Subject: Sanding arm for our panel benches

Hello,

We fit out body-panel shops. Sanding arched sheet-metal panels by hand is slow, and people don't stay in the job. We want a collaborative robot arm with a sanding tool that stands on the bench beside the worker. We expect to take 1,000 a year.

It should reach 900 mm from the shoulder to the centre of the wrist and carry 4 kg, tool included. With the sander on, every joint should manage 160°/s and return to a point within 0.1 mm. It presses with up to 30 N in any direction, and steadily, because thin sheet sands through. Panels are never put down exactly, so the arm must find each one. Our pads are 127 mm with a 5/16-24 stud, run at 10,000 rpm with a 5 mm orbit. The benches have extraction but no compressed air.

All up it may weigh 27 kg. The base must fit a 220 mm square on our bench plate, which has four M10 threads and two 6 mm pins on one 156 mm circle. The threads are 90° apart, and seen from above the pins stand 11° anticlockwise from two opposite ones. Our control box gives 48 V, 20 A and EtherCAT through one M17 cable. Other tools must fit to ISO 9409-1-50-4-M6. The arm needs IP54.

A bump against a person must stop it. On a power cut the stretched arm may sag 60 mm at the tool, no more, and a fitter must be able to free a joint by hand. The worker needs a hand unit with a stop button.

We can pay €16,000 for arm and tool, and €200,000 once for tooling. You have your own machining, sheet-metal and assembly shops, and regular suppliers for castings, forgings, mouldings, extrusions, gears, springs, treatments and circuit boards.

Regards,
Purchasing, bench systems

The designer's answer:

## What the stretched arm weighs on the shoulder

The worst case is the arm stretched level while it presses. With estimated link masses, and the push taken, to be on the safe side, at the pad's distance with the tool in line with the arm, the moment at the shoulder (J2) is 9.81 × (upper arm 7.7 × 0.21 + forearm 3.6 × 0.64 + wrists 3.4 × 0.84 + end module 1.1 × 0.92 + tool 1.8 × 1.04) + 30 × 1.116 = 128 N m. With 4 kg at the pad, no push and the wrist tilted for the longest lever it is 122 N m.

Six axes place the pad at any angle. Links of 429 and 411.5 mm and a 106 mm wrist offset put the crossing of the last two axes 946.5 mm from the shoulder axis.

## Choices that set the layout

| Question | Chosen | Rejected, and why |
|---|---|---|
| Gear | strain wave, 101:1 at the output | planetary: 1 arcminute of backlash is 0.32 mm at 1.116 m, against 0.1 mm |
| Size 25 gear | high-torque set | the standard set's 108 N m is below 128 |
| Sensing a bump | motor current | six joint torque sensors: the price aim rules them out |
| Brake | pin into a star on the motor shaft | disc brake: its ring coil would lengthen every joint |
| Arm's cables | through hollow shafts | outside: ±270° at J1 and J6 would wind them up |
| Joints | two sizes, three of each | six special joints: three times the tooling |

The forearm runs 129.7 mm beside the upper arm. Over their bands the two keep about 25 mm, so the elbow can fold to 155°.

## Torque, axis by axis

The large motor gives 1.75 N m without end: 1.75 × 101 × 0.8 = 141 N m, rated 140. The small one gives 0.49 N m, rated 39 at the joint.

| Axis | Needs, N m | Lasting / peak, N m |
|---|---|---|
| J1 | 33.5 to push sideways (30 N × 1.116 m), plus acceleration | 140 / 157 |
| J2 | 128 | 140 / 157 |
| J3 | 58 | 140 / 157 |
| J4 | 16 | 39 / 54 |
| J5 | 12 | 39 / 54 |
| J6 | 4 (4 kg, 100 mm off axis) | 39 / 54 |

Speed is limited by power. With only the sander on, J2 holds 95 N m, and 400 W × 0.8 / 95 = 3.4 rad/s, above its 180°/s limit. With 4 kg it reaches about 150°/s. At 180°/s the stretched arm's pad does 3.5 m/s, and a bump then hurts before the arm has stopped. The arm works beside people and can't tell how near they are, so the controller always caps the speed, which costs cycle time. How high the cap may lie is still to be measured: contact forces must keep to ISO/TS 15066. A crossed roller bearing in each gear set takes the tilting moment; its rating is to be confirmed with the supplier.

## Holding the arm when the current goes

A spring pushes a 5 mm pin between the arms of a spring-steel star, which has five in the large joints and three in the small ones. The star is clamped between linings, so it slips instead of breaking when caught at speed: 290 N × 0.35 × 2 × 12.9 mm = 2.6 N m, or about 270 N m at the joint. That is twice the static load, and it is the load the links must bear.

Before a pin catches, a large joint can turn 72°/101 = 0.71° and a small one 120°/101 = 1.19°. Over J2 to J5 that adds up to 0.71° × (1.116 + 0.687 m) + 1.19° × (0.295 + 0.275 m) = 34 mm at the pad. With 4 kg on, J2's clutch slips another 0.71° × 122 / (270 − 122) = 0.59°, or 11 mm, before the fall stops. By the same sum J3's and the wrist's add 5 mm: 50 mm in all, or 55 mm at the linings' lowest friction, 0.30. With three arms in the large joints too it would be 49 + 25 = 74 mm, too much. Five arms give the pin less time to drop in at speed, which is to be tested. A screw through the solenoid's back draws the pin by hand; the arm must be propped first, or it falls.

## Links and joints as castings

At its 91 mm waist with a 4 mm wall, the upper arm's section modulus is 22,800 mm³, so 270 N m gives 12 MPa; the forearm's 70 mm waist, 12,950 mm³, bears 21 MPa. The countersunk ports are still to be worked out. Stiffness matters more: at 128 N m the upper arm bends less than 0.5 mm at the pad. Links and joints plug together on 108 or 78 mm spigots with ten radial screws and a dowel, under a rubber band.

| Pieces | Material | Process, and what it asks |
|---|---|---|
| Joint housings | A380 | die-cast, 3,000 a year per size; 1° draft, bores machined |
| Base, upper arm, elbow, forearm | A356 | sand-cast on cores, 1,000 a year; ends turned |
| Caps, camera cover, stick shells | PC-ABS | injection moulded |
| Bands, cap rings | silicone | moulded |
| Motor shells, end shields, output flanges, end body, sander body | 6061-T6 | turned, then drilled or milled |
| Brake block | 6061-T6 | extruded, sawn, milled |
| Motor and sander shafts | 42CrMo4 | turned, seats ground |
| Eccentric, pad spindle | 11SMnPb30 | milled; turned |
| Brake pin | 16MnCr5 | turned, nose hardened |
| Brake star; pressure plates | spring steel; stainless 304 | laser-cut |
| Cover seal, camera gasket | foam | steel-rule die |

The tooling money goes first into the two housings, because each die serves three joints. Links are needed once per arm and would not repay dies.

## Finding the panel and pressing on it

A camera beside the flange finds the panel. Its axis lies 76 mm from the flange axis and the orbiting pad reaches 66 mm, so it looks past the pad, which still hides part of the picture. A bought six-axis force sensor between flange and sander controls the push.

The sander has a 150 W brushless motor. At friction 0.5, 30 N on a 2.5 mm crank needs 0.04 N m of its 0.14 N m. A counterweight and a trim weight balance the pad in two planes. A fan draws air through nine ducts outside the closed motor. With bench extraction, the pad needs no dust hose.

## Cables that twist

Seven harness sections run from the base's socket to the first board and on from board to board. In every joint but J3 a loose turn lengthens the wire that shares the twist: J6 has 270° over 270 mm, or 1,000°/m, and J1 has 270° over 350 mm. The plugs pass 15 and 10 mm tubes one behind the other. Sander and sensor cables run outside in a fabric sleeve. It is held on the robot's side of the force sensor, so that its drag isn't measured as sanding force.

Gears, motors, bearings, shaft seals, solenoids, encoder rings, camera, sensor, pads and connectors are bought.

## Building and opening it

1. Build each joint on the bench: motor, gear, output flange, then clutch, encoders, brake and boards from the cap end.
2. Bolt the base down and build outward, threading the harness at each seam.
3. Fit the end module, plug in, close the caps, then add sensor, sander and sleeve.

For service, three screws free a cap. With the output screws out, the encoder nut off and the tube bearing's bond warmed, the output flange draws out with its tube.

## Check against the brief

| Target | Verdict |
|---|---|
| 1,000 a year | processes chosen for it |
| Reach 900 mm | met, 946.5 mm |
| 4 kg | not shown: 122 of 140 N m at J2 rests on the same estimated masses and motor torque as the 30 N push below, and needs the same weighing and measuring |
| 160°/s with sander | met by the joints, 180 and 225°/s, but missed in use: the speed cap holds the stretched arm below it. To ask the buyer: will less do, or can a bench scanner lift the cap while nobody is near? |
| Return within 0.1 mm | to be tested |
| Push 30 N, steadily | torque not shown: 128 of 140 N m is close for estimated masses, so weigh the links and measure the motor's lasting torque in its housing; steadiness to be tested |
| Pad, stud, 10,000 rpm, 5 mm orbit | met in size: 127 mm, 5/16-24, 2 × 2.5 mm; the speed hangs on the driver asked for below |
| Finding the panel | to be tested |
| 27 kg | met by the model, 22.6 + 1.9 = 24.5 kg; to be weighed |
| 220 mm square | met, 194 mm over the socket, without the cable's plug |
| Bench plate, ISO flange | met: bolts and pins on 156 mm, pins 11° on; four M6 on 50 mm |
| One M17 cable | met for the arm; missed for sander, force sensor and hand unit, which have cables of their own, and the sander needs a driver in the control box. To ask the buyer: can the box take these cables, that driver and a safety relay for the stop button? The model that follows has neither the driver nor the relay. |
| 48 V, 20 A | met for the arm, but only because the controller plans moves within 960 W; to ask whether the box has the sander's 30 V × 5.5 A = 165 W besides |
| IP54, arm | to be tested |
| Stop on a bump | missed at full speed; to be tested at the capped speed |
| Sag 60 mm | not shown: the sum gives 50 to 55 mm with clutch slip, without the fall while the solenoid lets go; measure that time and add its fall, then test |
| Freeing by hand, hand unit | freeing met, by a screw at each pin; hand unit met, if the box takes the stop button's relay |
| Price and tooling | not costed: quotes must be set against €16,000 and €200,000; served by shared joints, sand-cast links and no torque sensors |

Limits and open points:
- Stretched and fully loaded, J2 has 35 N m left to accelerate, so the controller must ramp it gently.
- If only the wire inside a tube took the twist, it would far exceed the average. Wire life there is untested, and near the ends of travel the wrists' loose turns are estimated to bend tighter than is usual: they need more room or less travel, then a twist test.
- The outside sleeve limits joint travel while the sander is fitted.
- The sander is not IP54, and its estimated 20 K warming is untested.
- The solenoid's pull, about 1 N hot against 0.46 N of spring, is an estimate to be tested; the motor must first take the load off the pin.

## Stopping and bumping: not yet fit to stand beside a worker

Besides the open points above, three things hold up the arm's release: the buyer's answer about the stop button, the measuring of contact forces that sets the speed cap, and the test of the brake pins at speed.

design.py (build123d, millimetres) builds the pieces and their assembly, and ends with product, the parts list, where each made piece names the folder of its shop programs. Part 1 of 4:

FILE: design.py
"""Six-axis collaborative arm (900 mm reach, 4 kg payload) with a wrist camera, a force sensor and a random-orbit sander."""
import functools
import math
from collections import defaultdict
from dataclasses import dataclass

from build123d import *


# ---------------------------------------------------------------- axes
SHOULDER_HEIGHT = 145.2
SHOULDER_OFFSET = 146
UPPER_ARM = 429
ELBOW_OFFSET = 129.7
FOREARM = 411.5
WRIST_OFFSET = 106
TOOL_FACE = 113.2
BASE_HEADING = -72
POSE = (10, -14, 128, -28, 94, 60)  # J1 to J6, from the upright arm
TRAVEL = (270, 180, 155, 180, 180, 270)  # each way
GEAR_RATIO = 101  # 100:1 set with the flexspline held and the circular spline as output

# ---------------------------------------------------------------- fits, on the radius
SLIP = 0.02
SPIGOT_SLIP = 0.045
PILOT = 0.01  # H6/h5: reducer and motor shell share one fine-bored seat, which centres the wave generator in the gear
BOND = 0.025  # for retaining compound
BEARING_GRIP = 0.004  # k5, ground, against a shoulder
CAM_GRIP = 0.006  # m5, ground, between a shoulder and a circlip
DOWEL_SLIP = 0.015  # reamed oversize: the brake block goes on and off its two m6 dowels by hand
EDGE = 0.4

# ---------------------------------------------------------------- joint modules: z along the axis toward the cap, x toward the side port
SEAM_GAP = 2.4
SLIDING_RING = 1.5
SEAM_LIP = dict(root=(0.5, 1.5), tip=(1, 1.6), squeeze=0.3)  # out from the groove's floor; it presses the sliding ring on the housing
COLLAR = (2.5, 1.5)  # stands out from the output flange's spigot; thick
BAND_GROOVE = 1.5
BAND_THICK, BAND_GRIP = 2.4, 0.5  # it is stretched into its groove
PORT_ANGLES = range(18, 360, 36)  # radial screws under each band
PORT_PIN_ANGLE, PORT_PIN_PLAY = 72, 0.02  # a dowel in each spigot enters a notch in the port: it clocks the link and is the axis' zero
GEAR_ANGLES, OUTPUT_ANGLES = range(15, 360, 30), [22.5 * k for k in range(16)]  # the reducer's two screw circles
PILLAR_ANGLES = (0, 120, 240)
SHIELD_ANGLES = (20, 140, 260)
BRAKE_ANGLE, LEAD_NOTCH_ANGLE, ENCODER_ANGLE, ENCODER_SPREAD = 180, 215, 305, 27
CREASE = 2.5
HOUSING_WALL = 3
CAP_WALL = 2.2
CAP_EDGE = 8
CAP_WELL = 6.4
CAP_DISH = 0.4
DRAFT = 1
RING_LIP = dict(thick=1.2, long=3.5, squeeze=0.25)
RING_BEAD = dict(back=1, squeeze=(1, 0.5))  # by housing and by cap: away from the port, at the port
SHIELD_THICK = 5
SHAFT_FLAT = 0.8
CAM_RECESS = 2.4  # for the wave generator's circlip
STAR = dict(neck=2.2, head=2.5, neck_blend=3, thick=2, rise=4, clear=0.5)  # head: the flared end of an arm
CLUTCH = dict(lining=0.5, plate=1, cone=0.4, shim=0.3, play=0.1, friction=0.35)  # cone: what is left of the disc springs' rise
SPRING = dict(wire=0.3, outer=3.6, coils=8, free=8.5, fitted=4.2)  # 0.46 N on the engaged pin, 1.2 N on the released one
PIN = dict(d=5, plunger=7, cone=11, long=13.8, tip=3.8, play=0.08, stroke=2.7)  # play: in the solenoid's guide tube
BUSH = dict(d=7, long=4)
SOLENOID = dict(long=15.5, wide=16, high=14, boss=(9, 1.5), screws=(8, 5.5), thread=2.4, release=2.8)
BLOCK = dict(wide=30, nose=13, under=21.6, step=24.5, channel=17, corner=2.5, screws=11.5, seat=20.5, dowel=2.5, pad=1, pad_free=1.2)  # heights over the end shield
HUB = dict(shaft_end=11.5, web=0.8, race=12.5, flange=16, rings=19, ring=1.6, lip=0.7, nut=18, tube_end=23.5)  # the same
FINE_PITCH, THREAD_PILOT = 0.5, 1.7  # on motor shaft and cable tube; the plain end centres hub and nut
BOARD, WIRE_NOTCH = 1.6, 4.5
ENCODER_PILLAR, DRIVE_PILLAR = 22, 28
O_RING = dict(cord=1.5, wide=2, deep=1.15)
WAVE_WASHER = dict(fitted=0.7, free=1.5)
BEARINGS = {"6805": (25, 37, 7), "6804": (20, 32, 7), "6803": (17, 26, 5), "6801": (12, 21, 5), "6901": (12, 24, 6), "6001": (12, 28, 8), "3002": (15, 32, 13)}
CIRCLIPS = {15: (14.3, 1, 2.2), 17: (16.2, 1, 2.3), 22: (21, 1.2, 2.8), 32: (33.7, 1.2, 3.2)}  # DIN 471, and DIN 472 in the bore: groove, thickness, width


@dataclass(eq=False)
class Module:
    """One size of joint. Sizes ending in _r are radii."""
    name: str
    barrel_r: float
    neck_r: float
    face: float  # from the port's axis down to the face of the next link
    offset: float  # from the port's axis to that of the link that carries the output
    top: float
    rim: tuple  # heights of the housing's slanted rim: away from the port, at the port
    brim: tuple  # the same for the cap
    dish_r: float
    spigot_r: float
    spigot: float
    screw: int
    screw_lengths: tuple  # port, output, gear
    port_pin: int
    web: float
    gear: str
    gear_r: float
    gear_bolt_r: float
    spline_r: float
    spline_bolt_r: float
    pitch_r: float
    gear_widths: tuple  # circular spline, crossed roller bearing, flexspline flange, wave generator
    shell_r: float
    shell_flange: float
    ledge_thick: float
    stator_r: float
    rotor_r: float
    stack: float
    coil: float
    bearing: str
    tube_bearing: str
    seal_r: float
    inner_seal: tuple  # outside radius, width
    lead_hole: float
    lead_angle: float
    clutch_r: float
    plate_r: float  # reaches past the disc springs' rim
    star_r: float
    star_arms: int  # the more there are, the less the joint sags before the pin catches
    star_root: tuple  # an arm's width, and its fillet
    block_screw_x: float
    shelf_x: float
    motor_ring: tuple  # inner radius, outer radius, the sensor's radius, pole pairs, sensor
    output_ring: tuple
    disc: tuple  # a disc spring: outside, bore, thickness, free height
    discs: int  # nested
    cap_pillar: int
    bus_angle: float
    leads: tuple  # free lengths: motor, brake, encoders
    watts: int
    motor: tuple  # N m and amps that it bears without end
    torques: tuple  # at the joint: rated (motor x ratio x 0.8, and the reducer's limit too), and the peak that the drive allows
    speed: int
    grams: dict

    def __post_init__(self):
        self.port = self.offset - self.face
        self.groove_r = self.neck_r - BAND_GROOVE
        self.mouth = SEAM_GAP - self.face
        self.recess = (self.screw + 1 - self.spigot) / 2 - self.face
        self.spline_z = self.recess + self.web
        self.roller_z = self.spline_z + self.gear_widths[0]
        self.hat_z = self.roller_z + self.gear_widths[1]
        self.shell_z = self.hat_z + self.gear_widths[2]
        self.ledge_z = self.shell_z + self.shell_flange
        self.journal_r, self.race_r, self.race = BEARINGS[self.bearing][0] / 2, BEARINGS[self.bearing][1] / 2, BEARINGS[self.bearing][2]
        self.floor_z = self.shell_z + 1 + self.race
        self.stack_z = self.floor_z + 1 + self.coil
        self.coil_top = self.stack_z + self.stack + self.coil
        self.shield_z = self.coil_top + 3
        self.deck = self.shield_z + SHIELD_THICK
        self.rear_race_z = self.deck - 2 - self.race
        self.star_z = self.deck + STAR["rise"]
        self.plate_z = self.star_z - CLUTCH["lining"] - CLUTCH["plate"]
        self.disc_z = self.plate_z - self.discs * self.disc[2] - CLUTCH["cone"]
        self.shim_z = self.disc_z - CLUTCH["shim"]
        self.hub_z = self.star_z + STAR["thick"] + CLUTCH["lining"] + CLUTCH["plate"]
        self.tube_race_z = self.deck + HUB["race"]
        self.rings_z = self.deck + HUB["rings"]
        self.encoder_z = self.deck + ENCODER_PILLAR
        self.drive_z = self.deck + DRIVE_PILLAR
        self.well_z = self.drive_z + BOARD + self.cap_pillar
        self.cam_z = self.spline_z + 3
        self.pilot_z = self.spline_z + 2.4
        self.inner_seal_z = self.pilot_z - self.inner_seal[1]
        self.seat_r = self.journal_r - 1.5
        self.nose_r = self.seat_r - 1
        self.tube_r, self.tube_race_r = BEARINGS[self.tube_bearing][0] / 2, BEARINGS[self.tube_bearing][1] / 2
        self.hub_r = self.tube_race_r + 3
        self.pilot_r = self.pitch_r + 1.5
        self.pillar_r = self.shell_r - 3
        self.board_r = self.pillar_r + 5
        self.lead_r = (self.rotor_r + self.stator_r + 1) / 2
        self.o_ring_r = self.gear_bolt_r - 5.25
        self.lip_r = self.motor_ring[1] + HUB["lip"]
        self.block_x = self.star_r + STAR["clear"]
        self.bushing_r = self.tube_r - 0.5


LARGE = Module("Large", barrel_r=61, neck_r=59.5, face=71, offset=SHOULDER_OFFSET, top=80, rim=(24, 63), brim=(42, 67), dish_r=33,
               spigot_r=54, spigot=10, screw=4, screw_lengths=(12, 25, 35), port_pin=10, web=5.5,
               gear="SHG-25", gear_r=55, gear_bolt_r=51, spline_r=42.5, spline_bolt_r=38.5, pitch_r=31.5, gear_widths=(10, 21, 3, 10),
               shell_r=46, shell_flange=6, ledge_thick=6.5, stator_r=40, rotor_r=25, stack=25, coil=6,
               bearing="6805", tube_bearing="6803", seal_r=16, inner_seal=(13, 4), lead_hole=8, lead_angle=220,
               clutch_r=14.5, plate_r=18, star_r=28.5, star_arms=5, star_root=(5.2, 4), block_screw_x=36, shelf_x=17, disc=(34.6, 22.4, 0.5, 1.2), discs=3,
               motor_ring=(20.5, 27.8, 24.3, 64, "iC-MU"), output_ring=(10, 17.25, 13.5, 32, "iC-MU150"),
               cap_pillar=25, bus_angle=9, leads=(85, 55, 45), watts=400, motor=(1.75, 9.7), torques=(140, 157), speed=180,
               grams=dict(flexspline=150, spline=200, cam=140, inner=330, outer=420, stator=570, rotor=250, disc=2.1))
SMALL = Module("Small", barrel_r=45, neck_r=43.5, face=50, offset=WRIST_OFFSET, top=69, rim=(16, 47), brim=(29, 50), dish_r=24.5,
               spigot_r=39, spigot=8, screw=3, screw_lengths=(10, 16, 30), port_pin=8, web=4,
               gear="SHF-17", gear_r=40, gear_bolt_r=37, spline_r=30, spline_bolt_r=27, pitch_r=21.5, gear_widths=(6.5, 17, 2.5, 7),
               shell_r=33, shell_flange=5, ledge_thick=6.5, stator_r=27, rotor_r=17, stack=14, coil=4,
               bearing="6804", tube_bearing="6801", seal_r=14, inner_seal=(10.5, 3), lead_hole=6, lead_angle=233,
               clutch_r=11.5, plate_r=14.5, star_r=18.5, star_arms=3, star_root=(3.6, 3), block_screw_x=27, shelf_x=11, disc=(27.7, 17.3, 0.4, 1), discs=2,
               motor_ring=(15, 22.3, 18.4, 32, "iC-MU200"), output_ring=(7.5, 14.4, 11.2, 32, "iC-MU"),
               cap_pillar=15, bus_angle=12, leads=(78, 52, 45), watts=150, motor=(0.49, 3.4), torques=(39, 54), speed=225,
               grams=dict(flexspline=65, spline=70, cam=50, inner=130, outer=190, stator=160, rotor=55, disc=1.2))

# ---------------------------------------------------------------- links
CAST_WALL, BORE_STOCK = 4, 1.5
UPPER_WAIST_R, FORE_WAIST_R = 45.5, 35
ARM_RIM = 8  # wall at the spigots, which carries the threads
BEND_PORT = 76  # from the elbow's axis to the forearm's face
BEND_FACE = ELBOW_OFFSET - LARGE.face
UPPER_LENGTH = UPPER_ARM - 2 * LARGE.port
FORE_LENGTH = FOREARM - BEND_PORT - SMALL.port
BASE_R, BASE_FOOT, BASE_WALL = 90, 10, 5
BASE_TOP = SHOULDER_HEIGHT - LARGE.face
BASE_BOLT_R, BASE_BOLT_ANGLES, BASE_PAD, BASE_WASHER = 78, range(45, 360, 90), 12, 2
BASE_PIN, BASE_PIN_DEPTH, BASE_PIN_ANGLE, BASE_SLOT = 6, 8, 56, 8  # a 6 H7 hole and, opposite, a slot for the table's locating pins
SCALLOP_R, SCALLOP_AT = 18, 84
INLET_X, INLET_Z, INLET_R = -90, 24, 19  # the socket's boss at the back
COVER_Z, COVER_THICK, COVER_SCREW_R = 4, 1.5, 56  # the heads under the cover stay 1 mm off the table
COVER_RIB = (11, 9, 3.5)
COVER_SEAL = dict(thick=3, bore_r=46, squeeze=1)

# ---------------------------------------------------------------- end module: z from the J5 axis toward the tool, x toward the camera
END_R, END_BORE_R, END_Z, END_FLAT = SMALL.neck_r, 33.5, 92, 41
END_FLAT_Z = 61
LIGHT_RING, LIGHT_GAP, LIGHT_SEAT_R, LIGHT_ANGLES, END_PILOT = 5, 5.3, 40, range(0, 360, 60), 1.5
END_SCREW_R, END_SCREW_ANGLES, END_PIN_ANGLE = 36.75, range(30, 360, 60), 15
ISO_BOSS_R, ISO_BOLT_R, ISO_RECESS_R, ISO_DEPTH = 31.5, 25, 15.75, 6  # ISO 9409-1-50-4-M6
BUTTON_ANGLE, BUTTONS = -70, ((0, 69), (-6.5, 81), (6.5, 81))
SOCKET_ANGLE, SOCKETS = 110, ((-7, 72), (7, 72))
IO_BOARD_R, IO_PILLAR_R, IO_PILLAR, IO_ANGLES = 31, 26, 5, (90, 200, 340)
CAMERA_TOP, CAMERA_SEAM, CAMERA_FRONT = 60, 100, 160
CAMERA_GASKET = dict(free=1, fitted=0.6, wide=3.2)
CAMERA_WALL = 2.5
CAMERA_LIP = dict(long=3, inset=1.3, play=0.15, draft=1.5)  # the nose's lip laps into a rebate in the hood's rim
BRACKET_GASKET = dict(outer_r=46.3, squeeze=0.2, half=15.5, bar=2)
CAMERA_OUT, CAMERA_WIDE, CAMERA_CORNER, CAMERA_BACK = 107, 64, 24, 33
HOOD_EDGE, NOSE_EDGE, HOOD_TAPER, NOSE_TAPER = 19, 5, 1.5, 2.5
LENS_X, WINDOW_R, WINDOW_THICK = 76, 20, 1.5
BRACKET = dict(thick=4, leg_thick=5, top=64, shelf=86, out=97, leg=13, half=23, flare=52, corner=4)
LIGHT_WAY = (55, 0)  # the light's leads pass the shelf
BRACKET_SCREWS, BRACKET_WAY = [(y, z) for y in (-9, 9) for z in (69, 81)], (10, 75)  # y and z; the cable hole's size and z
CAMERA_SIDE, CAMERA_LONG, CAMERA_SCREWS = 29, 30, 10
HOOD_BOSSES, NOSE_PILLARS, NOSE_PILLAR = ((72, -19), (72, 19)), [(x, y) for x in (56, 92) for y in (-18.5, 18.5)], 60
SHELF_Z = BRACKET["shelf"] + BRACKET["thick"]
REBATE_Z = CAMERA_SEAM - CAMERA_LIP["long"]
LIGHT_BOARD_Z = SHELF_Z + NOSE_PILLAR

# ---------------------------------------------------------------- tool: z from the force sensor's tool face toward the pad
SENSOR_R, SENSOR_LONG, SENSOR_ANGLE = 36, 38, 65
SANDER_R, SANDER_BORE_R, ADAPTER, ADAPTER_SPIGOT = 43, 39, 8, 8
SANDER_SCREW_ANGLES = range(45, 360, 90)
SANDER_DECK, SANDER_STACK_Z, SANDER_FLOOR, SANDER_WALL = 36, 44, 63, 73
SANDER_FOOT, SANDER_FOOT_R, SANDER_END = 89, 46.5, 99
VENT, VENT_Z, VENT_ANGLES = dict(long=10, wide=5, deep=10, pitch=14.5, count=3), 83.3, range(0, 360, 120)  # rows of slots
DUCT_R, DUCT_ANGLES, AIR_INLET_Z = 33, [a for a in range(0, 360, 30) if a % 120], 41  # the air passes outside the stator's seat, so that no dust gets to the motor
BAFFLE = dict(thick=1.5, eye_r=20, screw_r=35.5, angles=range(45, 360, 120), pillar=5)
FAN = dict(r=31.5, blades=11, blade=1.2, blade_r=19, high=5, back=1.5, hub=1.5)
INLET_ANGLE, SANDER_INLET_Z, SANDER_LEAD_ANGLE = 70, 23.5, 210
ORBIT = 2.5
ECCENTRIC = dict(top=74, hub_r=11, floor=86.3, cup=87, cup_r=19, relief=89, relief_r=14, race=91.5, weight=101, weight_r=32.5, end=107)
TRIM = dict(thick=3, hub_r=10, r=15, wide=18)
SHROUD_R, SHROUD_WALL, SHROUD_Z, SANDER_BEAD, SHROUD_END = 52, 3, 92, 96, 108.5
SHROUD_LIP = dict(thick=0.8, squeeze=0.3)  # it rubs on the pad's back, and keeps the lifted pad from spinning up
SHROUD_GRIP = 0.9  # it is stretched into its groove
PAD_R, PAD_BACK_R, PAD_Z, PAD_FACE, DISC = 63.5, 58, 111, 123, 1

# ---------------------------------------------------------------- cables, sleeve and workpiece
BUS = (350, 240, 395, 240, 360, 210, 270)  # free lengths through base, shoulder, upper arm, elbow, forearm, each wrist and the flange
# From a hold to the supply's plug, to EtherCAT in and to EtherCAT out
TAILS = {"base": 45, "Large centre": (40, 35, 43), "Large edge": (35, 37, 26), "Small centre": (28, None, 39), "Small edge": (28, 29, None), "IO": (24, 25, None)}
BUNDLES = {"Large": 7.8, "Small": 5.3}  # across the bus in its wrap: up to J3, and beyond
CLIP = dict(wall=1.2, wide=8, reach=8, tail=4)
BASE_CLIP_X = -38
SLEEVE_R, STRAP_WIDE, STRAP_THICK = 16, 22, 1.5
HOLDER_ANGLE, HOLDER_SLANT, HOLDER_Z = -140, 25, (END_FLAT_Z + END_Z) / 2  # the sleeve's holder on the end body
HOLDER = dict(wide=12, wall=3, foot=(18, 28, 4), screws=10.5, rise=7.5, lug=6)
SLEEVE_TIE = dict(wide=4.8, thick=1.3, grip=0.4, head=(8, 7, 5), at=(123, 8, 168), along=(0, -2, -1))  # placed in the end module's frame
PANEL = dict(chord=610, long=440, thick=10, touch=-55, ahead=70)  # touch: where the pad bears, beside its middle

# ---------------------------------------------------------------- hand stick: z up from the table, x toward the stop button
STICK = Pos(-145, -83, 0) * Rot(0, 0, 62)
STICK_LONG, STICK_WIDE, STICK_SEAM, STICK_TOP, STICK_WALL, STICK_EDGE = 120, 52, 12, 26, 2, 6
STOP_X, STOP_THREAD = 38, 16
KEYS, KEY_R = [(x, y) for x in (-28, -14, 0) for y in (-7, 7)], 4  # power, mode, plus, minus, run, halt
STICK_BOSSES = [(x, y) for x in (-38, 12) for y in (-16, 16)]
STICK_BOARD_Z, STICK_SEAT, GROMMET_R, STICK_CABLE = 16.4, 14.4, 4, 5.2
STICK_CEILING = STICK_TOP - STICK_WALL


# ================================================================ shared features
def slope(degrees):
    return math.tan(math.radians(degrees))


def polar(r, angle, z=0):
    return (r * math.cos(math.radians(angle)), r * math.sin(math.radians(angle)), z)


def eased(*points):
    """An (r, z) outline, counter-clockwise, with its square outside corners chamfered; a third number gives that corner's own chamfer."""
    out = []
    for before, corner, after in zip(points[-1:] + points[:-1], points, points[1:] + points[:1]):
        here, size = Vector(corner[:2]), corner[2] if len(corner) > 2 else EDGE
        come, go = (here - Vector(before[:2])).normalized(), (Vector(after[:2]) - here).normalized()
        out += [here - come * size, here + go * size] if size and come.cross(go).Z > 0.99 else [here]
    return [(round(p.X, 4), round(p.Y, 4)) for p in out]


def section(points):
    with BuildSketch(Plane.XZ) as sketch:
        Polygon(*points, align=None)
    return sketch.sketch


def sleeve(inner, outer, low, high, edge=0):
    return section(eased((inner, low, edge * bool(inner)), (outer, low, edge), (outer, high, edge), (inner, high, edge * bool(inner))))


def slanted(heights, s, shift=0):
    return Plane((0, 0, sum(heights) / 2 + shift), x_dir=(2 * s.barrel_r, 0, heights[1] - heights[0]), z_dir=(heights[0] - heights[1], 0, 2 * s.barrel_r))


FLIP = Rot(180, 0, 0)
STANDING = (Align.CENTER, Align.CENTER, Align.MIN)


def facing(points, z, way=1):
    """Places on a face at height z that looks up (1) or down (-1)."""
    return [Pos(p[0], p[1], z) * (Location() if way > 0 else FLIP) for p in points]


def circle_of(r, angles, z, way=1):
    return facing([polar(r, a) for a in angles], z, way)


def radial(r, angle, z, aside=0):
    """A place on a round wall, looking outward."""
    return Rot(0, 0, angle) * Pos(r, aside, z) * Rot(0, 90, 0)


PITCH = {2: 0.4, 2.5: 0.45, 3: 0.5, 4: 0.7, 5: 0.8, 6: 1, 10: 1.5}


@dataclass
class Holes:
    """A pattern of like holes. Each place lies at a mouth, with its z pointing out of the metal."""
    what: str
    places: list
    d: float
    depth: float
    kind: str = "drill"  # or tap, ream
    blind: bool = False
    sink: float = 0
    recess: tuple = None  # counterbore: diameter, depth
    pitch: float = None

    def __post_init__(self):
        self.pitch = self.pitch or PITCH.get(self.d)
        self.core = self.d if self.kind == "drill" else round(self.d - (self.pitch if self.kind == "tap" else 0.2), 1)
        self.drilled = self.depth + self.blind * (3 * self.pitch if self.kind == "tap" else self.kind == "ream")


def drill(*patterns):
    """Cuts the patterns into the part that is being built."""
    for h in patterns:
        r, core, above = h.d / 2, h.core / 2, 1
        outline = [(0, -h.drilled - core * slope(20)), (core, -h.drilled), (core, -h.depth)] if h.blind else [(0, -h.depth)]
        outline += [(r, -h.depth)]
        if h.sink:
            outline += [(r, r - h.sink / 2), (h.sink / 2 + above, above)]
        elif h.recess:
            outline += [(r, -h.recess[1]), (h.recess[0] / 2, -h.recess[1]), (h.recess[0] / 2, above)]
        else:
            outline += [(r, above)]
        cutter = Solid.revolve(section([*dict.fromkeys(outline), (0, above)]).face(), 360, Axis.Z).rotate(Axis.Z, 40)
        with Locations(*h.places):
            add(cutter, mode=Mode.SUBTRACT)


def port_holes(s, port):
    """Countersunk holes in the band's groove; port lies at the middle of the mouth and looks out of it."""
    return Holes("port screws", [port * radial(s.groove_r, a, -s.spigot / 2) for a in PORT_ANGLES], {3: 3.4, 4: 4.5}[s.screw], s.groove_r - s.spigot_r + 0.5, sink=2.24 * s.screw + 0.4)


def notch_depth(s):
    return (s.spigot + s.screw) / 2 + 0.3


def port_notch(s):
    with BuildPart() as notch:
        with Locations(Rot(0, 0, PORT_PIN_ANGLE) * Pos(s.spigot_r - 1, 0, -notch_depth(s))):
            Box(s.neck_r - s.spigot_r + 1, s.screw + PORT_PIN_PLAY, s.spigot, align=(Align.MIN, Align.CENTER, Align.MIN))
    return notch.part


def port_pin_holes(s, wall, *places):
    """In a spigot; each place is an angle and a height."""
    return Holes("port dowel", [radial(s.spigot_r, *place) for place in places], s.screw, wall + 0.5, "ream")


def port_seat(s):
    """What is cut out of a port: the face, the bore for the spigot with its lead-in, the band's groove and the dowel's notch."""
    with BuildPart() as seat:
        revolve(section([(s.spigot_r - 3, -s.spigot), (s.spigot_r, -s.spigot), (s.spigot_r, -EDGE), (s.spigot_r + EDGE, 0), (s.groove_r, 0),
                         (s.groove_r, -s.spigot), (s.neck_r + 1, -s.spigot), (s.neck_r + 1, 4), (s.spigot_r - 3, 4)]), Axis.Z)
        add(port_notch(s))
    return seat.part


def circlip_groove(size, face, way):
    """The groove's section, from the face that takes the thrust onward (way: 1 or -1)."""
    groove, thick, _ = CIRCLIPS[size]
    return sleeve(*sorted((groove / 2, size - groove / 2)), *sorted((face, face + way * (thick + 0.1))))


def side_port(s):
    return Location(Plane((s.port, 0, 0), x_dir=(0, 0, 1), z_dir=(1, 0, 0)))


def gear_holes(s, z, depth):
    return Holes("gear screws", circle_of(s.gear_bolt_r, GEAR_ANGLES, z, -1), {3: 3.4, 4: 4.5}[s.screw], depth)


def spline_holes(s, z, depth):
    return Holes("output screws", circle_of(s.spline_bolt_r, OUTPUT_ANGLES, z, -1), {3: 3.4, 4: 4.5}[s.screw], depth)


def d_shape(r, flat):
    with BuildSketch() as sketch:
        Circle(r)
        with Locations((flat + r, 0)):
            Rectangle(2 * r, 2 * r, mode=Mode.SUBTRACT)
    return sketch.sketch


# ================================================================ joint module: made pieces
DIE_STOCK = 0.6


def room_r(s, z):
    """Inside of the barrel, which opens toward the cap."""
    return s.barrel_r - HOUSING_WALL - (s.rim[1] - z) * slope(DRAFT)


@functools.cache
def housing_skin(s):
    with BuildPart() as skin:
        with BuildSketch(Plane.XY.offset(s.mouth - DIE_STOCK).rotated((0, 0, 135))):
            Circle(s.barrel_r)
        extrude(amount=s.top - s.mouth)
        with BuildSketch(Plane.YZ):
            Circle(s.neck_r)
        extrude(amount=s.port + DIE_STOCK)
        fillet(skin.edges().filter_by(GeomType.BSPLINE), CREASE)
        split(bisect_by=slanted(s.rim, s), keep=Keep.BOTTOM)
    return skin.part


@functools.cache
def housing_rooms(s):
    """The three cored rooms: for the gear, for motor and boards, and behind the side port."""
    low, ledge, floor, seat_r = s.mouth - DIE_STOCK, s.ledge_z - DIE_STOCK, s.ledge_z + s.ledge_thick, s.gear_r - 0.3
    with BuildPart() as gear:
        revolve(section([(0, low), (seat_r, low), (seat_r - (ledge - low) * slope(DRAFT), ledge), (0, ledge)]), Axis.Z)
    with BuildPart() as motor:
        with BuildSketch(Plane.XZ.rotated((0, 0, 135))) as half:
            Polygon((0, ledge), (s.shell_r + 0.5, ledge), (s.shell_r + 1, floor), (room_r(s, floor), floor), (room_r(s, s.top), s.top), (0, s.top), align=None)
            fillet(half.vertices().sort_by_distance((room_r(s, floor), floor))[0], 1.5)
        revolve(axis=Axis.Z)
    with BuildPart() as port:
        with BuildSketch(Plane.YZ.offset(s.port + DIE_STOCK)):
            Circle(s.spigot_r - 0.4)
        extrude(amount=-s.port, taper=DRAFT)
        with BuildSketch(Plane.XY.offset(floor + 3).rotated((0, 0, 135))):
            Circle(s.barrel_r - 1)
        extrude(amount=-s.face, mode=Mode.SUBTRACT)
    return gear.part, motor.part, port.part


@functools.cache
def housing_casting(s):
    with BuildPart() as casting:
        add(housing_skin(s))
        for room in housing_rooms(s):
            add(room, mode=Mode.SUBTRACT)
    return casting.part


def housing_holes(s):
    return [Holes("gear screws", circle_of(s.gear_bolt_r, GEAR_ANGLES, s.ledge_z, -1), s.screw, s.ledge_thick + 0.5, "tap"), port_holes(s, side_port(s))]


def make_housing(s):
    with BuildPart() as housing:
        add(housing_casting(s))
        revolve(section([(0, s.mouth - 1), (s.barrel_r + 1, s.mouth - 1), (s.barrel_r + 1, s.mouth), (s.gear_r + EDGE, s.mouth),
                         (s.gear_r, s.mouth + EDGE), (s.gear_r, s.ledge_z), (0, s.ledge_z)]), Axis.Z, mode=Mode.SUBTRACT)
        add(side_port(s) * port_seat(s), mode=Mode.SUBTRACT)
        drill(*housing_holes(s))
    return housing.part


def cap_r(s, z):
    return s.barrel_r - (z - s.brim[0]) * slope(2 * DRAFT)


def cap_form(s, inset):
    """The cap's outside (inset 0) or its inside (inset: the wall), with its shallow dish and the three screw wells, running on past the brim."""
    low, high, floor = s.brim[0] - 5, s.top - inset, s.well_z + CAP_WALL - inset
    with BuildPart() as form:
        with BuildSketch(Plane.XZ.rotated((0, 0, 60))) as half:
            Polygon((0, low), (cap_r(s, low) - inset, low), (cap_r(s, high) - inset, high), (0, high), align=None)
            fillet(half.vertices().group_by(Axis.Y)[-1].sort_by(Axis.X)[-1], CAP_EDGE - inset)
        revolve(axis=Axis.Z)
        with BuildSketch(Plane.XY.offset(floor)):
            with Locations(*[polar(s.pillar_r, a) for a in PILLAR_ANGLES]):
                Circle(CAP_WELL / 2 + 0.7 * inset)
        extrude(amount=s.top + 1 - floor, taper=-2 * DRAFT, mode=Mode.SUBTRACT)
        revolve(section([(0, high - CAP_DISH), (s.dish_r - CAP_DISH, high - CAP_DISH), (s.dish_r, high), (0, high)]), Axis.Z, mode=Mode.SUBTRACT)
    return form.part


def make_cap(s):
    with BuildPart() as cap:
        add(cap_form(s, 0))
        add(cap_form(s, CAP_WALL), mode=Mode.SUBTRACT)
        split(bisect_by=slanted(s.brim, s))
        drill(Holes("cap screws", circle_of(s.pillar_r, PILLAR_ANGLES, s.well_z + CAP_WALL), 3.4, CAP_WALL))
    return cap.part


def ring_layer(s, radius_at, below, above):
    with BuildPart() as layer:
        revolve(section([(0, 0), (radius_at(0), 0), (radius_at(s.top), s.top), (0, s.top)]), Axis.Z)
        split(bisect_by=below)
        split(bisect_by=above, keep=Keep.BOTTOM)
    return layer.part


def ring_bore_r(s):
    return round(room_r(s, s.rim[0]) - RING_LIP["thick"], 1)


def make_cap_ring(s):
    """The soft seal between housing and cap: a bead is pressed by the rim of each, and a lip presses on the inside of each, however high the cap stands."""
    under, over = ([z + way * squeeze for z, squeeze in zip(edge, RING_BEAD["squeeze"])] for edge, way in ((s.rim, -1), (s.brim, 1)))
    with BuildPart() as ring:
        add(ring_layer(s, lambda z: s.barrel_r, slanted(s.rim, s), slanted(s.brim, s)))
        add(ring_layer(s, lambda z: cap_r(s, z) - RING_BEAD["back"], slanted(under, s), slanted(over, s)))
        add(ring_layer(s, lambda z: room_r(s, z) + RING_LIP["squeeze"], slanted(s.rim, s, -RING_LIP["long"]), slanted(s.rim, s)))
        add(ring_layer(s, lambda z: cap_r(s, z) - CAP_WALL + RING_LIP["squeeze"], slanted(s.brim, s), slanted(s.brim, s, RING_LIP["long"])))
        revolve(sleeve(0, ring_bore_r(s), 0, s.top), Axis.Z, mode=Mode.SUBTRACT)
    return ring.part


@functools.cache
def make_band(s):
    with BuildPart() as band:
        revolve(sleeve(s.groove_r - BAND_GRIP, s.groove_r + BAND_THICK, -s.spigot, 0), Axis.Z)
        fillet(band.edges().filter_by(GeomType.CIRCLE).sort_by(SortBy.RADIUS)[-2:], 0.8)
    return band.part


def make_seam_band(s):
    """The band of a turning seam, with the lip that shuts it."""
    high = SEAM_GAP - SLIDING_RING + SEAM_LIP["squeeze"]
    with BuildPart() as band:
        add(make_band(s))
        revolve(section([*[(s.groove_r + r, 0) for r in SEAM_LIP["root"]], *[(s.groove_r + r, high) for r in SEAM_LIP["tip"][::-1]]]), Axis.Z)
    return band.part


def sliding_ring_radii(s):
    return s.spigot_r + COLLAR[0] + 0.3, s.neck_r + 1


def make_sliding_ring(s):
    with BuildPart() as ring:
        revolve(sleeve(*sliding_ring_radii(s), 0, SLIDING_RING), Axis.Z)
    return ring.part


def flange_outline(s):
    end, r, collar = 0.3 - s.face - s.spigot, s.spigot_r - SPIGOT_SLIP, COLLAR[1] - s.face
    return eased((s.tube_r, s.recess), (s.spline_r + 1, s.recess), (s.spline_r + 1, end), (r, end), (r, -s.face), (s.spigot_r + COLLAR[0], -s.face, 0.2),
                 (s.spigot_r + COLLAR[0], collar, 0.2), (s.spline_r + 2, collar), (s.spline_r + 2, s.spline_z, 0.2), (s.pilot_r - SLIP, s.spline_z),
                 (s.pilot_r - SLIP, s.pilot_z), (s.inner_seal[0], s.pilot_z), (s.inner_seal[0], s.inner_seal_z), (s.tube_r, s.inner_seal_z, 0.2))


def flange_holes(s):
    return [spline_holes(s, s.recess, s.web),
            Holes("port screws", [radial(s.spigot_r, a, -s.face - s.spigot / 2) for a in PORT_ANGLES], s.screw, s.spigot_r - s.spline_r - 0.5, "tap"),
            port_pin_holes(s, s.spigot_r - s.spline_r - 1, (PORT_PIN_ANGLE, -s.face - s.spigot / 2))]


def make_output_flange(s):
    with BuildPart() as flange:
        revolve(section(flange_outline(s)), Axis.Z)
        drill(*flange_holes(s))
    return flange.part


def threaded_end(r, end):
    """The outside of a fine thread's end, with its plain pilot at the nut's core size."""
    pilot = r - FINE_PITCH / 2 - SLIP / 2
    return [(r - SLIP, end - THREAD_PILOT - FINE_PITCH / 2), (pilot, end - THREAD_PILOT), (pilot, end, 0.15)]


def threaded_seat(r, end):
    """The inside of what is screwed hard against that end."""
    return [(r - FINE_PITCH / 2, end), (r - FINE_PITCH / 2, end - THREAD_PILOT / 2, 0), (r, end - THREAD_PILOT / 2)]


def tube_outline(s):
    r, bore, head, end = s.tube_r - SLIP, s.tube_r - 1, s.recess - 1.5, s.deck + HUB["tube_end"]
    return eased((bore, head, 1), (s.tube_r + 1.5, head, 0.2), (s.tube_r + 1.5, s.recess, 0.2), (r, s.recess), *threaded_end(s.tube_r, end), (bore, end, 0.15))


def make_cable_tube(s):
    with BuildPart() as tube:
        revolve(section(tube_outline(s)), Axis.Z)
    return tube.part


def shell_outline(s):
    nose, lip = s.shell_z - 4, s.race_r - 3
    return eased((s.seal_r, nose), (s.seal_r + 4, nose), (s.seal_r + 4, s.shell_z), (s.gear_r - PILOT, s.shell_z), (s.gear_r - PILOT, s.ledge_z), (s.shell_r, s.ledge_z),
                 (s.shell_r, s.shield_z), (s.stator_r, s.shield_z), (s.stator_r, s.stack_z), (s.stator_r - 1, s.stack_z, 0.2), (s.stator_r - 1, s.floor_z),
                 (s.race_r, s.floor_z), (s.race_r, s.shell_z + 1), (lip, s.shell_z + 1, 0), (lip, s.shell_z, 0), (s.seal_r, s.shell_z))


def shell_holes(s):
    return [gear_holes(s, s.shell_z, s.shell_flange), Holes("shield screws", circle_of(s.pillar_r, SHIELD_ANGLES, s.shield_z), 3, 8, "tap", blind=True)]


def make_motor_shell(s):
    with BuildPart() as shell:
        revolve(section(shell_outline(s)), Axis.Z)
        revolve(sleeve(s.o_ring_r - O_RING["wide"] / 2, s.o_ring_r + O_RING["wide"] / 2, s.shell_z, s.shell_z + O_RING["deep"]), Axis.Z, mode=Mode.SUBTRACT)
        drill(*shell_holes(s))
    return shell.part


def shield_outline(s):
    lip, spigot = s.deck - 1.3, s.shield_z - 1.5
    return eased((s.race_r, s.rear_race_z), (s.race_r + 2.2, s.rear_race_z), (s.race_r + 2.2, spigot), (s.stator_r - PILOT, spigot), (s.stator_r - PILOT, s.shield_z),
                 (s.shell_r, s.shield_z), (s.shell_r, s.deck), (s.race_r - 3, s.deck, 0.2), (s.race_r - 3, lip, 0.2), (s.race_r, lip))


def block_place(s):
    """The brake block's frame: on the end shield, with x outward through the pin."""
    return Rot(0, 0, BRAKE_ANGLE) * Pos(0, 0, s.deck)


PIN_RISE = STAR["rise"] + STAR["thick"] / 2
CHANNEL_TOP, POCKET_DEPTH = PIN_RISE + SOLENOID["high"] / 2, SOLENOID["high"] / 2 - PIN_RISE + 0.3


def pin_place(s):
    """In the block's frame: at the nose of the released pin, with z outward."""
    return radial(s.block_x, 0, PIN_RISE)


def solenoid_room(s):
    """In the block's frame: the plan of the block's channel, and of the pocket under it in the end shield."""
    with BuildSketch() as room:
        with Locations((s.block_x + BUSH["long"], 0)):
            RectangleRounded(2 * SOLENOID["long"], BLOCK["channel"], BLOCK["corner"], align=(Align.MIN, Align.CENTER))
    return room.sketch


def either_side(x, y):
    return [(x, -y), (x, y)]


def block_screws(s):
    return either_side(s.block_screw_x, BLOCK["screws"])


def block_dowels(s):
    return either_side(s.block_x + 2.5, BLOCK["screws"])


def shield_holes(s):
    through = SHIELD_THICK + 1.5
    patterns = [Holes("shield screws", circle_of(s.pillar_r, SHIELD_ANGLES, s.deck), 3.4, SHIELD_THICK),
                Holes("pillars", circle_of(s.pillar_r, PILLAR_ANGLES, s.deck), 3, SHIELD_THICK, "tap"),
                Holes("encoder pillars", circle_of(s.pillar_r, (ENCODER_ANGLE - ENCODER_SPREAD, ENCODER_ANGLE + ENCODER_SPREAD), s.deck), 3, SHIELD_THICK, "tap"),
                Holes("block screws", [block_place(s) * p for p in facing(block_screws(s), 0)], 3, through, "tap"),
                Holes("block dowels", [block_place(s) * p for p in facing(block_dowels(s), 0)], 3, through, "ream"),
                Holes("motor leads", circle_of(s.lead_r, [s.lead_angle], s.deck), s.lead_hole, through)]
    return {h.what: h for h in patterns}


def make_end_shield(s):
    with BuildPart() as shield:
        revolve(section(shield_outline(s)), Axis.Z)
        extrude(block_place(s) * solenoid_room(s), -POCKET_DEPTH, mode=Mode.SUBTRACT)
        drill(*shield_holes(s).values())
    return shield.part


def shaft_seats(s):
    """From and to, for the wave generator and for clutch and encoder hub; each has a flat."""
    return (s.cam_z, s.cam_z + s.gear_widths[3]), (s.shim_z, s.deck + HUB["shaft_end"])


def shaft_outline(s, stock=0):
    (front, cam), (star, end) = shaft_seats(s)
    bore, nose, seat, journal = s.tube_r + 0.5, s.nose_r + stock, s.seat_r + CAM_GRIP + stock, s.journal_r + BEARING_GRIP + stock
    tip, shoulder, collar = s.inner_seal_z + 0.5, s.journal_r + 1.5 - BOND, s.stack_z - 0.5
    return eased((bore, tip, 0.2), (nose, tip, EDGE + stock), (nose, front), (seat, front, 0.2 + stock), (seat, cam), (journal, cam, 0.3 + stock), (journal, s.floor_z),
                 (shoulder, s.floor_z, 0.2), (shoulder, collar - 2), (s.journal_r + 2.5, collar - 2, 0.2), (s.journal_r + 2.5, collar, 0.2), (shoulder, collar),
                 (shoulder, s.rear_race_z, 0.3), (journal, s.rear_race_z), (journal, star, 0.3 + stock), (s.seat_r - SLIP, star), *threaded_end(s.seat_r, end), (bore, end, 0.2))


def make_motor_shaft(s):
    with BuildPart() as shaft:
        revolve(section(shaft_outline(s)), Axis.Z)
        revolve(circlip_groove(2 * s.seat_r, s.cam_z + CAM_RECESS, -1), Axis.Z, mode=Mode.SUBTRACT)
        for low, high in shaft_seats(s):
            with Locations((s.seat_r - SHAFT_FLAT, 0, low)):
                Box(2, 2 * s.seat_r, high - low, align=(Align.MIN, Align.CENTER, Align.MIN), mode=Mode.SUBTRACT)
    return shaft.part


def make_brake_star(s):
    """Clamped between two linings: it holds the joint's load, and slips when the pin catches it at speed.
    It is light, and its tapered arms spring. Their ends flare, so that a flank lies along the pin's side and cannot push the pin back."""
    root, blend = s.star_root
    pin_r, flanks = PIN["d"] / 2, 2 * s.star_arms
    neck = (s.star_r - STAR["head"], STAR["neck"] / 2)
    flare = math.atan(neck[1] / neck[0]) + math.asin(pin_r / math.hypot(*neck))
    tip = polar(s.star_r, math.degrees(flare - math.asin(pin_r / s.star_r)))[:2]
    side = [(s.seat_r, root / 2), (s.clutch_r - 0.5, root / 2), neck, tip]
    with BuildPart() as star:
        with BuildSketch() as outline:
            Circle(s.clutch_r)
            with PolarLocations(0, s.star_arms, BRAKE_ANGLE + 180 / s.star_arms):
                Polygon(*[(x, -y) for x, y in side], *side[::-1], align=None)
            fillet(outline.vertices().sort_by_distance((0, 0, 0))[flanks:2 * flanks], STAR["neck_blend"])
            fillet(outline.vertices().sort_by_distance((0, 0, 0))[:flanks], blend)
            Circle(s.seat_r + CLUTCH["play"], mode=Mode.SUBTRACT)
        extrude(amount=STAR["thick"])
    return star.part


def make_pressure_plate(s):
    """Turns with the shaft's flat. The lower one takes the rim of the disc springs, whose bore stands on the shim over the shaft's shoulder."""
    with BuildPart() as plate:
        with BuildSketch():
            Circle(s.plate_r)
            add(d_shape(s.seat_r + CLUTCH["play"], s.seat_r - SHAFT_FLAT + CLUTCH["play"]), mode=Mode.SUBTRACT)
        extrude(amount=CLUTCH["plate"])
    return plate.part


def hub_outline(s):
    inner, outer = s.motor_ring[0], s.motor_ring[1] + BOND
    end, flange, top = s.deck + HUB["shaft_end"], s.deck + HUB["flange"], s.tube_race_z + BEARINGS[s.tube_bearing][2]
    return eased((s.seat_r, s.hub_z, 0), (s.hub_r, s.hub_z), (s.hub_r, flange), (s.lip_r, flange), (s.lip_r, s.rings_z + 1, 0.2), (outer, s.rings_z + 1, 0.2), (outer, s.rings_z),
                 (inner, s.rings_z, 0.2), (inner, top), (s.tube_race_r, top), (s.tube_race_r, s.tube_race_z), (s.seat_r + 0.5, s.tube_race_z, 0), (s.seat_r, end + HUB["web"]),
                 (s.tube_r + 0.5, end + HUB["web"], 0), (s.tube_r + 0.5, end, 0), *threaded_seat(s.seat_r, end))


def hub_holes(s):
    return Holes("pin spanner", [radial(s.lip_r, a, s.deck + (HUB["flange"] + HUB["rings"]) / 2) for a in (90, 270)], 2, 3, blind=True)


def make_encoder_hub(s):
    """The clutch's nut: it is screwed hard against the shaft's end, which fixes the squeeze of the disc springs. It carries the motor's magnet ring."""
    with BuildPart() as hub:
        revolve(section(hub_outline(s)), Axis.Z)
        drill(hub_holes(s))
    return hub.part


def nut_outline(s):
    collar, rim, low, end = s.output_ring[0] - BOND, s.output_ring[1] - 0.5, s.deck + HUB["nut"], s.deck + HUB["tube_end"]
    return eased((s.tube_r, low, 0), (rim, low, 0.2), (rim, s.rings_z, 0.2), (collar, s.rings_z), (collar, end + 1, 0.3), (s.tube_r - 1, end + 1, 0.6), (s.tube_r - 1, end, 0),
                 *threaded_seat(s.tube_r, end))


def nut_flats(s):
    """Across the flats, and the height at which they begin."""
    return 2 * s.output_ring[0] - 1, s.rings_z + HUB["ring"] + 0.4


def make_encoder_nut(s):
    """Carries the output's magnet ring and covers the tube's mouth. With it off and the bearing's bond warmed, the output flange draws out with its tube."""
    across, low = nut_flats(s)
    with BuildPart() as nut:
        revolve(section(nut_outline(s)), Axis.Z)
        with Locations((0, 0, low)), PolarLocations(across / 2, 2):
            Box(2, across, 5, align=(Align.MIN, Align.CENTER, Align.MIN), mode=Mode.SUBTRACT)
    return nut.part


def shelf_ends(s):
    return s.shelf_x, s.block_screw_x - 3.2


def block_profile(s):
    """The extruded section: a nose beside the star, a leg past the magnet rings, and a shelf under the drive's MOSFETs."""
    (start, end), leg, back, top = shelf_ends(s), s.lip_r + STAR["clear"], s.block_screw_x + 4, DRIVE_PILLAR - BLOCK["pad"]
    with BuildSketch(Plane.XZ) as profile:
        for left, right, low, high in ((s.block_x, back, 0, BLOCK["nose"]), (leg, back, 0, BLOCK["step"]), (start, end, BLOCK["under"], top)):
            with Locations((left, low)):
                Rectangle(right - left, high - low, align=Align.MIN)
        fillet(profile.vertices(), 0.5)
    return profile.sketch


def block_holes(s):
    x, y = SOLENOID["screws"]
    return [Holes("block screws", facing(block_screws(s), BLOCK["step"]), 3.4, BLOCK["step"], recess=(6, BLOCK["step"] - BLOCK["seat"])),
            Holes("solenoid screws", facing(either_side(s.block_x + x, y), BLOCK["step"]), 2.4, BLOCK["step"] - CHANNEL_TOP, recess=(4.2, 2.5)),
            Holes("dowels", facing(block_dowels(s), 0, -1), 3 + 2 * DOWEL_SLIP, 3.5, "ream", blind=True),
            Holes("bush", [pin_place(s) * FLIP], BUSH["d"], BUSH["long"], "ream", pitch=0.2)]


def make_brake_block(s):
    """Guides the pin right beside the star, holds the solenoid, and leads the drive's heat into the end shield."""
    with BuildPart() as block:
        extrude(block_profile(s), BLOCK["wide"] / 2, both=True)
        extrude(solenoid_room(s), CHANNEL_TOP, mode=Mode.SUBTRACT)
        drill(*block_holes(s))
    return block.part


PIN_STEP = BUSH["long"] + PIN["stroke"]
RELEASE_THREAD = Holes("release screw", [Pos(0, 0, PIN["long"])], 2, 4.5, "tap", blind=True)


def pin_outline(stock=0):
    r, plunger = PIN["d"] / 2 - SLIP + stock, PIN["plunger"] / 2
    return eased((0, 0, 0), (r, 0, 0.2 + stock), (r, PIN_STEP), (plunger, PIN_STEP, 0.2), (plunger, PIN["cone"]), (PIN["tip"] / 2, PIN["long"]), (0, PIN["long"], 0))


def make_brake_pin():
    """The solenoid's plunger, with a coned pole; its step ends the stroke on the bush. With the cap off, an M2 x 10 through the solenoid's back draws it out by hand."""
    with BuildPart() as pin:
        revolve(section(pin_outline()), Axis.Z)
        drill(RELEASE_THREAD)
    return pin.part


def make_brake_spring():
    with BuildPart() as spring:
        revolve(sleeve(SPRING["outer"] / 2 - SPRING["wire"], SPRING["outer"] / 2, 0, SPRING["fitted"]), Axis.Z)
    return spring.part


def make_drive_board(s):
    with BuildPart() as board:
        with BuildSketch():
            Circle(s.board_r)
            Circle(s.bushing_r, mode=Mode.SUBTRACT)
            with Locations(*[polar(s.board_r, a) for a in (s.bus_angle, LEAD_NOTCH_ANGLE)]):
                Circle(WIRE_NOTCH, mode=Mode.SUBTRACT)
            with Locations(*[polar(s.pillar_r, a) for a in PILLAR_ANGLES]):
                Circle(1.6, mode=Mode.SUBTRACT)
        extrude(amount=BOARD)
    return board.part

PAIRS = ["TXP", "TXN", "RXP", "RXN"]
PHASES, BRAKE_NETS = ["U", "V", "W"], ["COIL", "BRAKE"]
ENCODER_NETS = ["+5V", "GND", "SCK", "MOSI", "MISO", "CS1", "CS2", "GND"]


def data_nets(port):
    return [*[f"BUS_{port}_{line}" for line in PAIRS], "CAMP", "CAMN"]


def encoder_posts(s):
    return either_side(*polar(s.pillar_r, ENCODER_SPREAD)[:2])


def make_encoder_board(s):
    """Reaches in over both magnet rings, from two pillars of its own that the cap doesn't load; x is outward."""
    (x, y), rim = encoder_posts(s)[1], 4.5
    side = [(s.output_ring[0] + 0.4, 6), (x - rim, y + rim), (x + rim, y + rim)]
    with BuildPart() as board:
        with BuildSketch() as outline:
            Polygon(*[(u, -v) for u, v in side], *side[::-1], align=None)
            fillet(outline.vertices(), 3)
            with Locations(*encoder_posts(s)):
                Circle(1.6, mode=Mode.SUBTRACT)
        extrude(amount=BOARD)
    return board.part


# ================================================================ joint module: bought pieces
def make_flexspline(s):
    cup, teeth = s.pitch_r - 0.4, s.cam_z + s.gear_widths[3]
    with BuildPart() as spline:
        revolve(section([(cup - 0.4, s.cam_z), (s.pitch_r, s.cam_z), (s.pitch_r, teeth), (cup, teeth), (cup, s.shell_z - 1), (s.gear_r - 11, s.shell_z - 1), (s.gear_r - 11, s.hat_z),
                         (s.gear_r - PILOT, s.hat_z), (s.gear_r - PILOT, s.shell_z), (s.gear_r - 11, s.shell_z), (s.gear_r - 11, s.shell_z - 0.5), (cup - 0.4, s.shell_z - 0.5)]), Axis.Z)
        drill(gear_holes(s, s.hat_z, s.gear_widths[2]))
    return spline.part


def make_circular_spline(s):
    z, teeth = s.spline_z, s.cam_z + s.gear_widths[3]
    with BuildPart() as spline:
        revolve(section([(s.pilot_r + 0.78, z), (s.spline_r, z), (s.spline_r, s.roller_z), (s.pitch_r + 2.5, s.roller_z), (s.pitch_r + 2.5, teeth), (s.pitch_r + 0.1, teeth),
                         (s.pitch_r + 0.1, s.cam_z), (s.pilot_r, s.cam_z), (s.pilot_r, z + 1.3), (s.pilot_r + 0.78, z + 1.3)]), Axis.Z)
        drill(spline_holes(s, z, s.gear_widths[0]))
    return spline.part


def make_wave_generator(s):
    with BuildPart() as cam:
        with BuildSketch(Plane.XY.offset(s.cam_z)):
            Circle(s.pitch_r - 0.85)
            add(d_shape(s.seat_r, s.seat_r - SHAFT_FLAT), mode=Mode.SUBTRACT)
        extrude(amount=s.gear_widths[3])
        revolve(sleeve(0, s.seat_r + 5.5, s.cam_z, s.cam_z + CAM_RECESS), Axis.Z, mode=Mode.SUBTRACT)
        for z in (s.cam_z, s.cam_z + s.gear_widths[3] - 1):  # between the rings of its flexible bearing
            revolve(sleeve(0.78 * s.pitch_r, 0.9 * s.pitch_r, z, z + 1), Axis.Z, mode=Mode.SUBTRACT)
    return cam.part


def raceway(s, play):
    r, middle = s.spline_r + 0.5 + play, (s.roller_z + s.hat_z) / 2
    return [(r, middle - 2.5), (r + 2.5, middle), (r, middle + 2.5)]


def make_roller_inner(s):
    way = raceway(s, 0)
    with BuildPart() as ring:
        revolve(section([(s.pitch_r + 2.5, s.roller_z), (way[0][0], s.roller_z), *way, (way[0][0], s.hat_z - 1), (s.pitch_r + 2.5, s.hat_z - 1)]), Axis.Z)
        drill(roller_threads(s))
    return ring.part


def roller_threads(s):
    return Holes("output screws", circle_of(s.spline_bolt_r, OUTPUT_ANGLES, s.roller_z, -1), s.screw, 3 * s.screw, "tap")


def make_roller_outer(s):
    way = raceway(s, 0.05)
    with BuildPart() as ring:
        revolve(section([(way[0][0], s.roller_z + 1), (s.gear_r - PILOT, s.roller_z + 1), (s.gear_r - PILOT, s.hat_z), (way[0][0], s.hat_z), *way[::-1]]), Axis.Z)
        drill(gear_holes(s, s.roller_z + 1, s.gear_widths[1]))
    return ring.part


def make_stator(s):
    bore, out = s.rotor_r + 0.5, s.stator_r - BOND
    with BuildPart() as stator:
        revolve(sleeve(bore, out, 0, s.stack), Axis.Z)
        revolve(sleeve(bore + 1.5, s.stator_r - 1.5, -s.coil, s.stack + s.coil, 0.8), Axis.Z)
    return stator.part


def make_ring(inner, outer, low, high, edge=0):
    with BuildPart() as ring:
        revolve(sleeve(inner, outer, low, high, edge), Axis.Z)
    return ring.part


def make_rotor(s, bore_r):
    return make_ring(bore_r, s.rotor_r, -0.5, s.stack + 0.5, 0.3)


def ball_track(size, play):
    bore, outside, wide = BEARINGS[size]
    r = (bore + 0.32 * (outside - bore)) / 2 + play
    return [(r, 0, 0), (r, 0.3 * wide), (r - 0.6, 0.42 * wide), (r - 0.6, 0.58 * wide), (r, 0.7 * wide), (r, wide, 0)]


def make_bearing_inner(size):
    bore, _, wide = BEARINGS[size]
    with BuildPart() as ring:
        revolve(section(eased((bore / 2, 0, 0.3), *ball_track(size, 0), (bore / 2, wide, 0.3))), Axis.Z)
    return ring.part


def make_bearing_outer(size):
    _, outside, wide = BEARINGS[size]
    with BuildPart() as ring:
        revolve(section(eased((outside / 2, 0, 0.3), (outside / 2, wide, 0.3), *ball_track(size, SLIP)[::-1])), Axis.Z)
    return ring.part


def make_shaft_seal(shaft_r, seat_r, wide):
    """Its back lies at z = 0, and its lip looks down."""
    with BuildPart() as seal:
        revolve(section([(shaft_r, 0.6 - wide), (shaft_r + 1.2, 0.6 - wide), (shaft_r + 1.6, -1), (seat_r - 1, -1), (seat_r - 1, -wide), (seat_r, -wide), (seat_r, -0.3),
                         (seat_r - 0.3, 0), (shaft_r + 0.6, 0), (shaft_r, 1.4 - wide)]), Axis.Z)
    return seal.part


def make_circlip(size):
    groove, thick, wide = CIRCLIPS[size]
    out = 1 if groove < size else -1
    eyes = either_side(*polar(groove / 2 + out * wide, 160 + 7 * out)[:2])
    with BuildPart() as clip:
        with BuildSketch():
            Circle(groove / 2 + max(out, 0) * wide)
            Circle(groove / 2 + min(out, 0) * wide, mode=Mode.SUBTRACT)
            Polygon((0, 0), *[(2 * x, 2 * y) for x, y in eyes[::-1]], align=None, mode=Mode.SUBTRACT)
            with Locations(*eyes):
                Circle(0.7 * wide)
                Circle(0.35 * wide, mode=Mode.SUBTRACT)
        extrude(amount=thick)
    return clip.part


def make_o_ring(r, cord):
    with BuildPart() as ring:
        Torus(r, cord / 2)
    return ring.part


def make_magnet_ring(sizes):
    return make_ring(*sizes[:2], 0, HUB["ring"])


def make_bushing(s, bundle):
    """Slit on one side, so that it goes round the bus once that is threaded."""
    with BuildPart() as bushing:
        add(make_grommet(BUNDLES[bundle] / 2 - 0.1, s.bushing_r, BOARD, 1.5))
        Box(2 * s.bushing_r, 0.1, 5 * BOARD, align=(Align.MAX, Align.CENTER, Align.CENTER), mode=Mode.SUBTRACT)
    return bushing.part


def make_gap_pad(s):
    start, end = shelf_ends(s)
    with BuildPart() as pad:
        Box(end - start - 1, BLOCK["wide"] - 1, BLOCK["pad_free"], align=(Align.CENTER, Align.CENTER, Align.MIN))
    return pad.part


def make_lead_grommet(s):
    return make_grommet(s.lead_hole / 2 - 0.75, s.lead_hole / 2, SHIELD_THICK + 1.5, 0.8)


def make_disc_spring(s):
    outer, inner, thick, cone = s.disc[0] / 2, s.disc[1] / 2, s.disc[2], CLUTCH["cone"]
    with BuildPart() as spring:
        revolve(section([(inner, 0), (outer, cone), (outer, cone + thick), (inner, thick)]), Axis.Z)
    return spring.part


def make_wave_washer(race_r):
    return make_ring(race_r - 2.7, race_r - 0.2, 0, WAVE_WASHER["fitted"])


def make_shim(s):
    return make_ring(s.seat_r + 0.05, s.clutch_r + 0.5, 0, CLUTCH["shim"])


def make_lining(s):
    return make_ring(s.seat_r + 0.25, s.clutch_r, 0, CLUTCH["lining"])


SOLENOID_THREADS = Holes("solenoid screws", [radial(SOLENOID["high"] / 2, 180, z, y) for z, y in either_side(*SOLENOID["screws"])], 2, SOLENOID["thread"], "tap")


def make_solenoid():
    """In the pin's frame. The plunger seats in the cone of its core, and the spring behind that; its steel back has a small hole in the middle, through which the pin can be reached from outside."""
    front, back, (boss, rise) = BUSH["long"], BUSH["long"] + SOLENOID["long"], SOLENOID["boss"]
    bore, tip, seat, way_in = PIN["plunger"] / 2 + PIN["play"], PIN["tip"] / 2, PIN["long"] + SPRING["fitted"], SOLENOID["release"] / 2
    with BuildPart() as solenoid:
        with BuildSketch(Plane.XY.offset(back)):
            Rectangle(SOLENOID["high"], SOLENOID["wide"])
        extrude(amount=rise - SOLENOID["long"])
        revolve(sleeve(0, boss / 2, front, front + rise), Axis.Z)
        revolve(section([(0, front), (bore, front), (bore, PIN["cone"]), (PIN["plunger"] / 2, PIN["cone"]), (tip, PIN["long"]), (tip, seat), (way_in, seat), (way_in, back), (0, back)]),
                Axis.Z, mode=Mode.SUBTRACT)
        drill(SOLENOID_THREADS)
    return solenoid.part


# ================================================================ standard parts
def hexagon(across, z):
    with BuildSketch(Plane.XY.offset(z)) as sketch:
        RegularPolygon(across / 2, 6, major_radius=False)
    return sketch.sketch


def make_cap_screw(d, length):
    head, key = {2: (3.8, 1.5), 3: (5.5, 2.5), 4: (7, 3), 6: (10, 5), 10: (16, 8)}[d]
    with BuildPart() as screw:
        revolve(section(eased((0, -length, 0), (d / 2, -length, d / 10), (d / 2, 0), (head / 2, 0, 0), (head / 2, d, d / 10), (0, d, 0))), Axis.Z)
        extrude(hexagon(key, d), -0.55 * d, mode=Mode.SUBTRACT)
    return screw.part


def make_table_bolt():
    return make_cap_screw(10, BASE_PAD + BASE_WASHER)


def make_sunk_screw(d, length):
    with BuildPart() as screw:
        revolve(section([(0, -length), (d / 2, -length), (d / 2, -0.62 * d), (1.12 * d, 0), (0, 0)]), Axis.Z)
        extrude(hexagon({3: 2, 4: 2.5}[d], 0), -0.44 * d, mode=Mode.SUBTRACT)
    return screw.part


def make_set_screw(d, length):
    with BuildPart() as screw:
        revolve(sleeve(0, d / 2, -length, 0, EDGE), Axis.Z)
        extrude(hexagon(d / 2, 0), -d / 2, mode=Mode.SUBTRACT)
    return screw.part


def make_tapping_screw(length):
    with BuildPart() as screw:
        revolve(section([(0, -length), (0.3, -length), (1.45, 2.3 - length), (1.45, 0), (2.75, 0), (2.75, 1.4), (1.8, 2.4), (0, 2.4)]), Axis.Z)
        with Locations(Pos(0, 0, 2.4), Pos(0, 0, 2.4) * Rot(0, 0, 90)):
            Box(3, 0.7, 2.6, mode=Mode.SUBTRACT)
    return screw.part


def make_pillar(length, stud):
    with BuildPart() as pillar:
        extrude(hexagon(5, 0), length)
        revolve(sleeve(0, 1.5, -stud, 0), Axis.Z)
        drill(pillar_thread(length))
    return pillar.part


def pillar_thread(length):
    return Holes("thread", [Pos(0, 0, length)], 3, min(length - 0.8, 7), "tap")


def make_nut():
    with BuildPart() as nut:
        extrude(hexagon(5.5, 0), 2.4)
        Hole(1.5)
    return nut.part


def make_dowel(d, length):
    return make_ring(0, d / 2, 0, length, d / 10)


def clip_eye(bundle):
    return CLIP["reach"], BUNDLES[bundle] / 2 + CLIP["wall"]
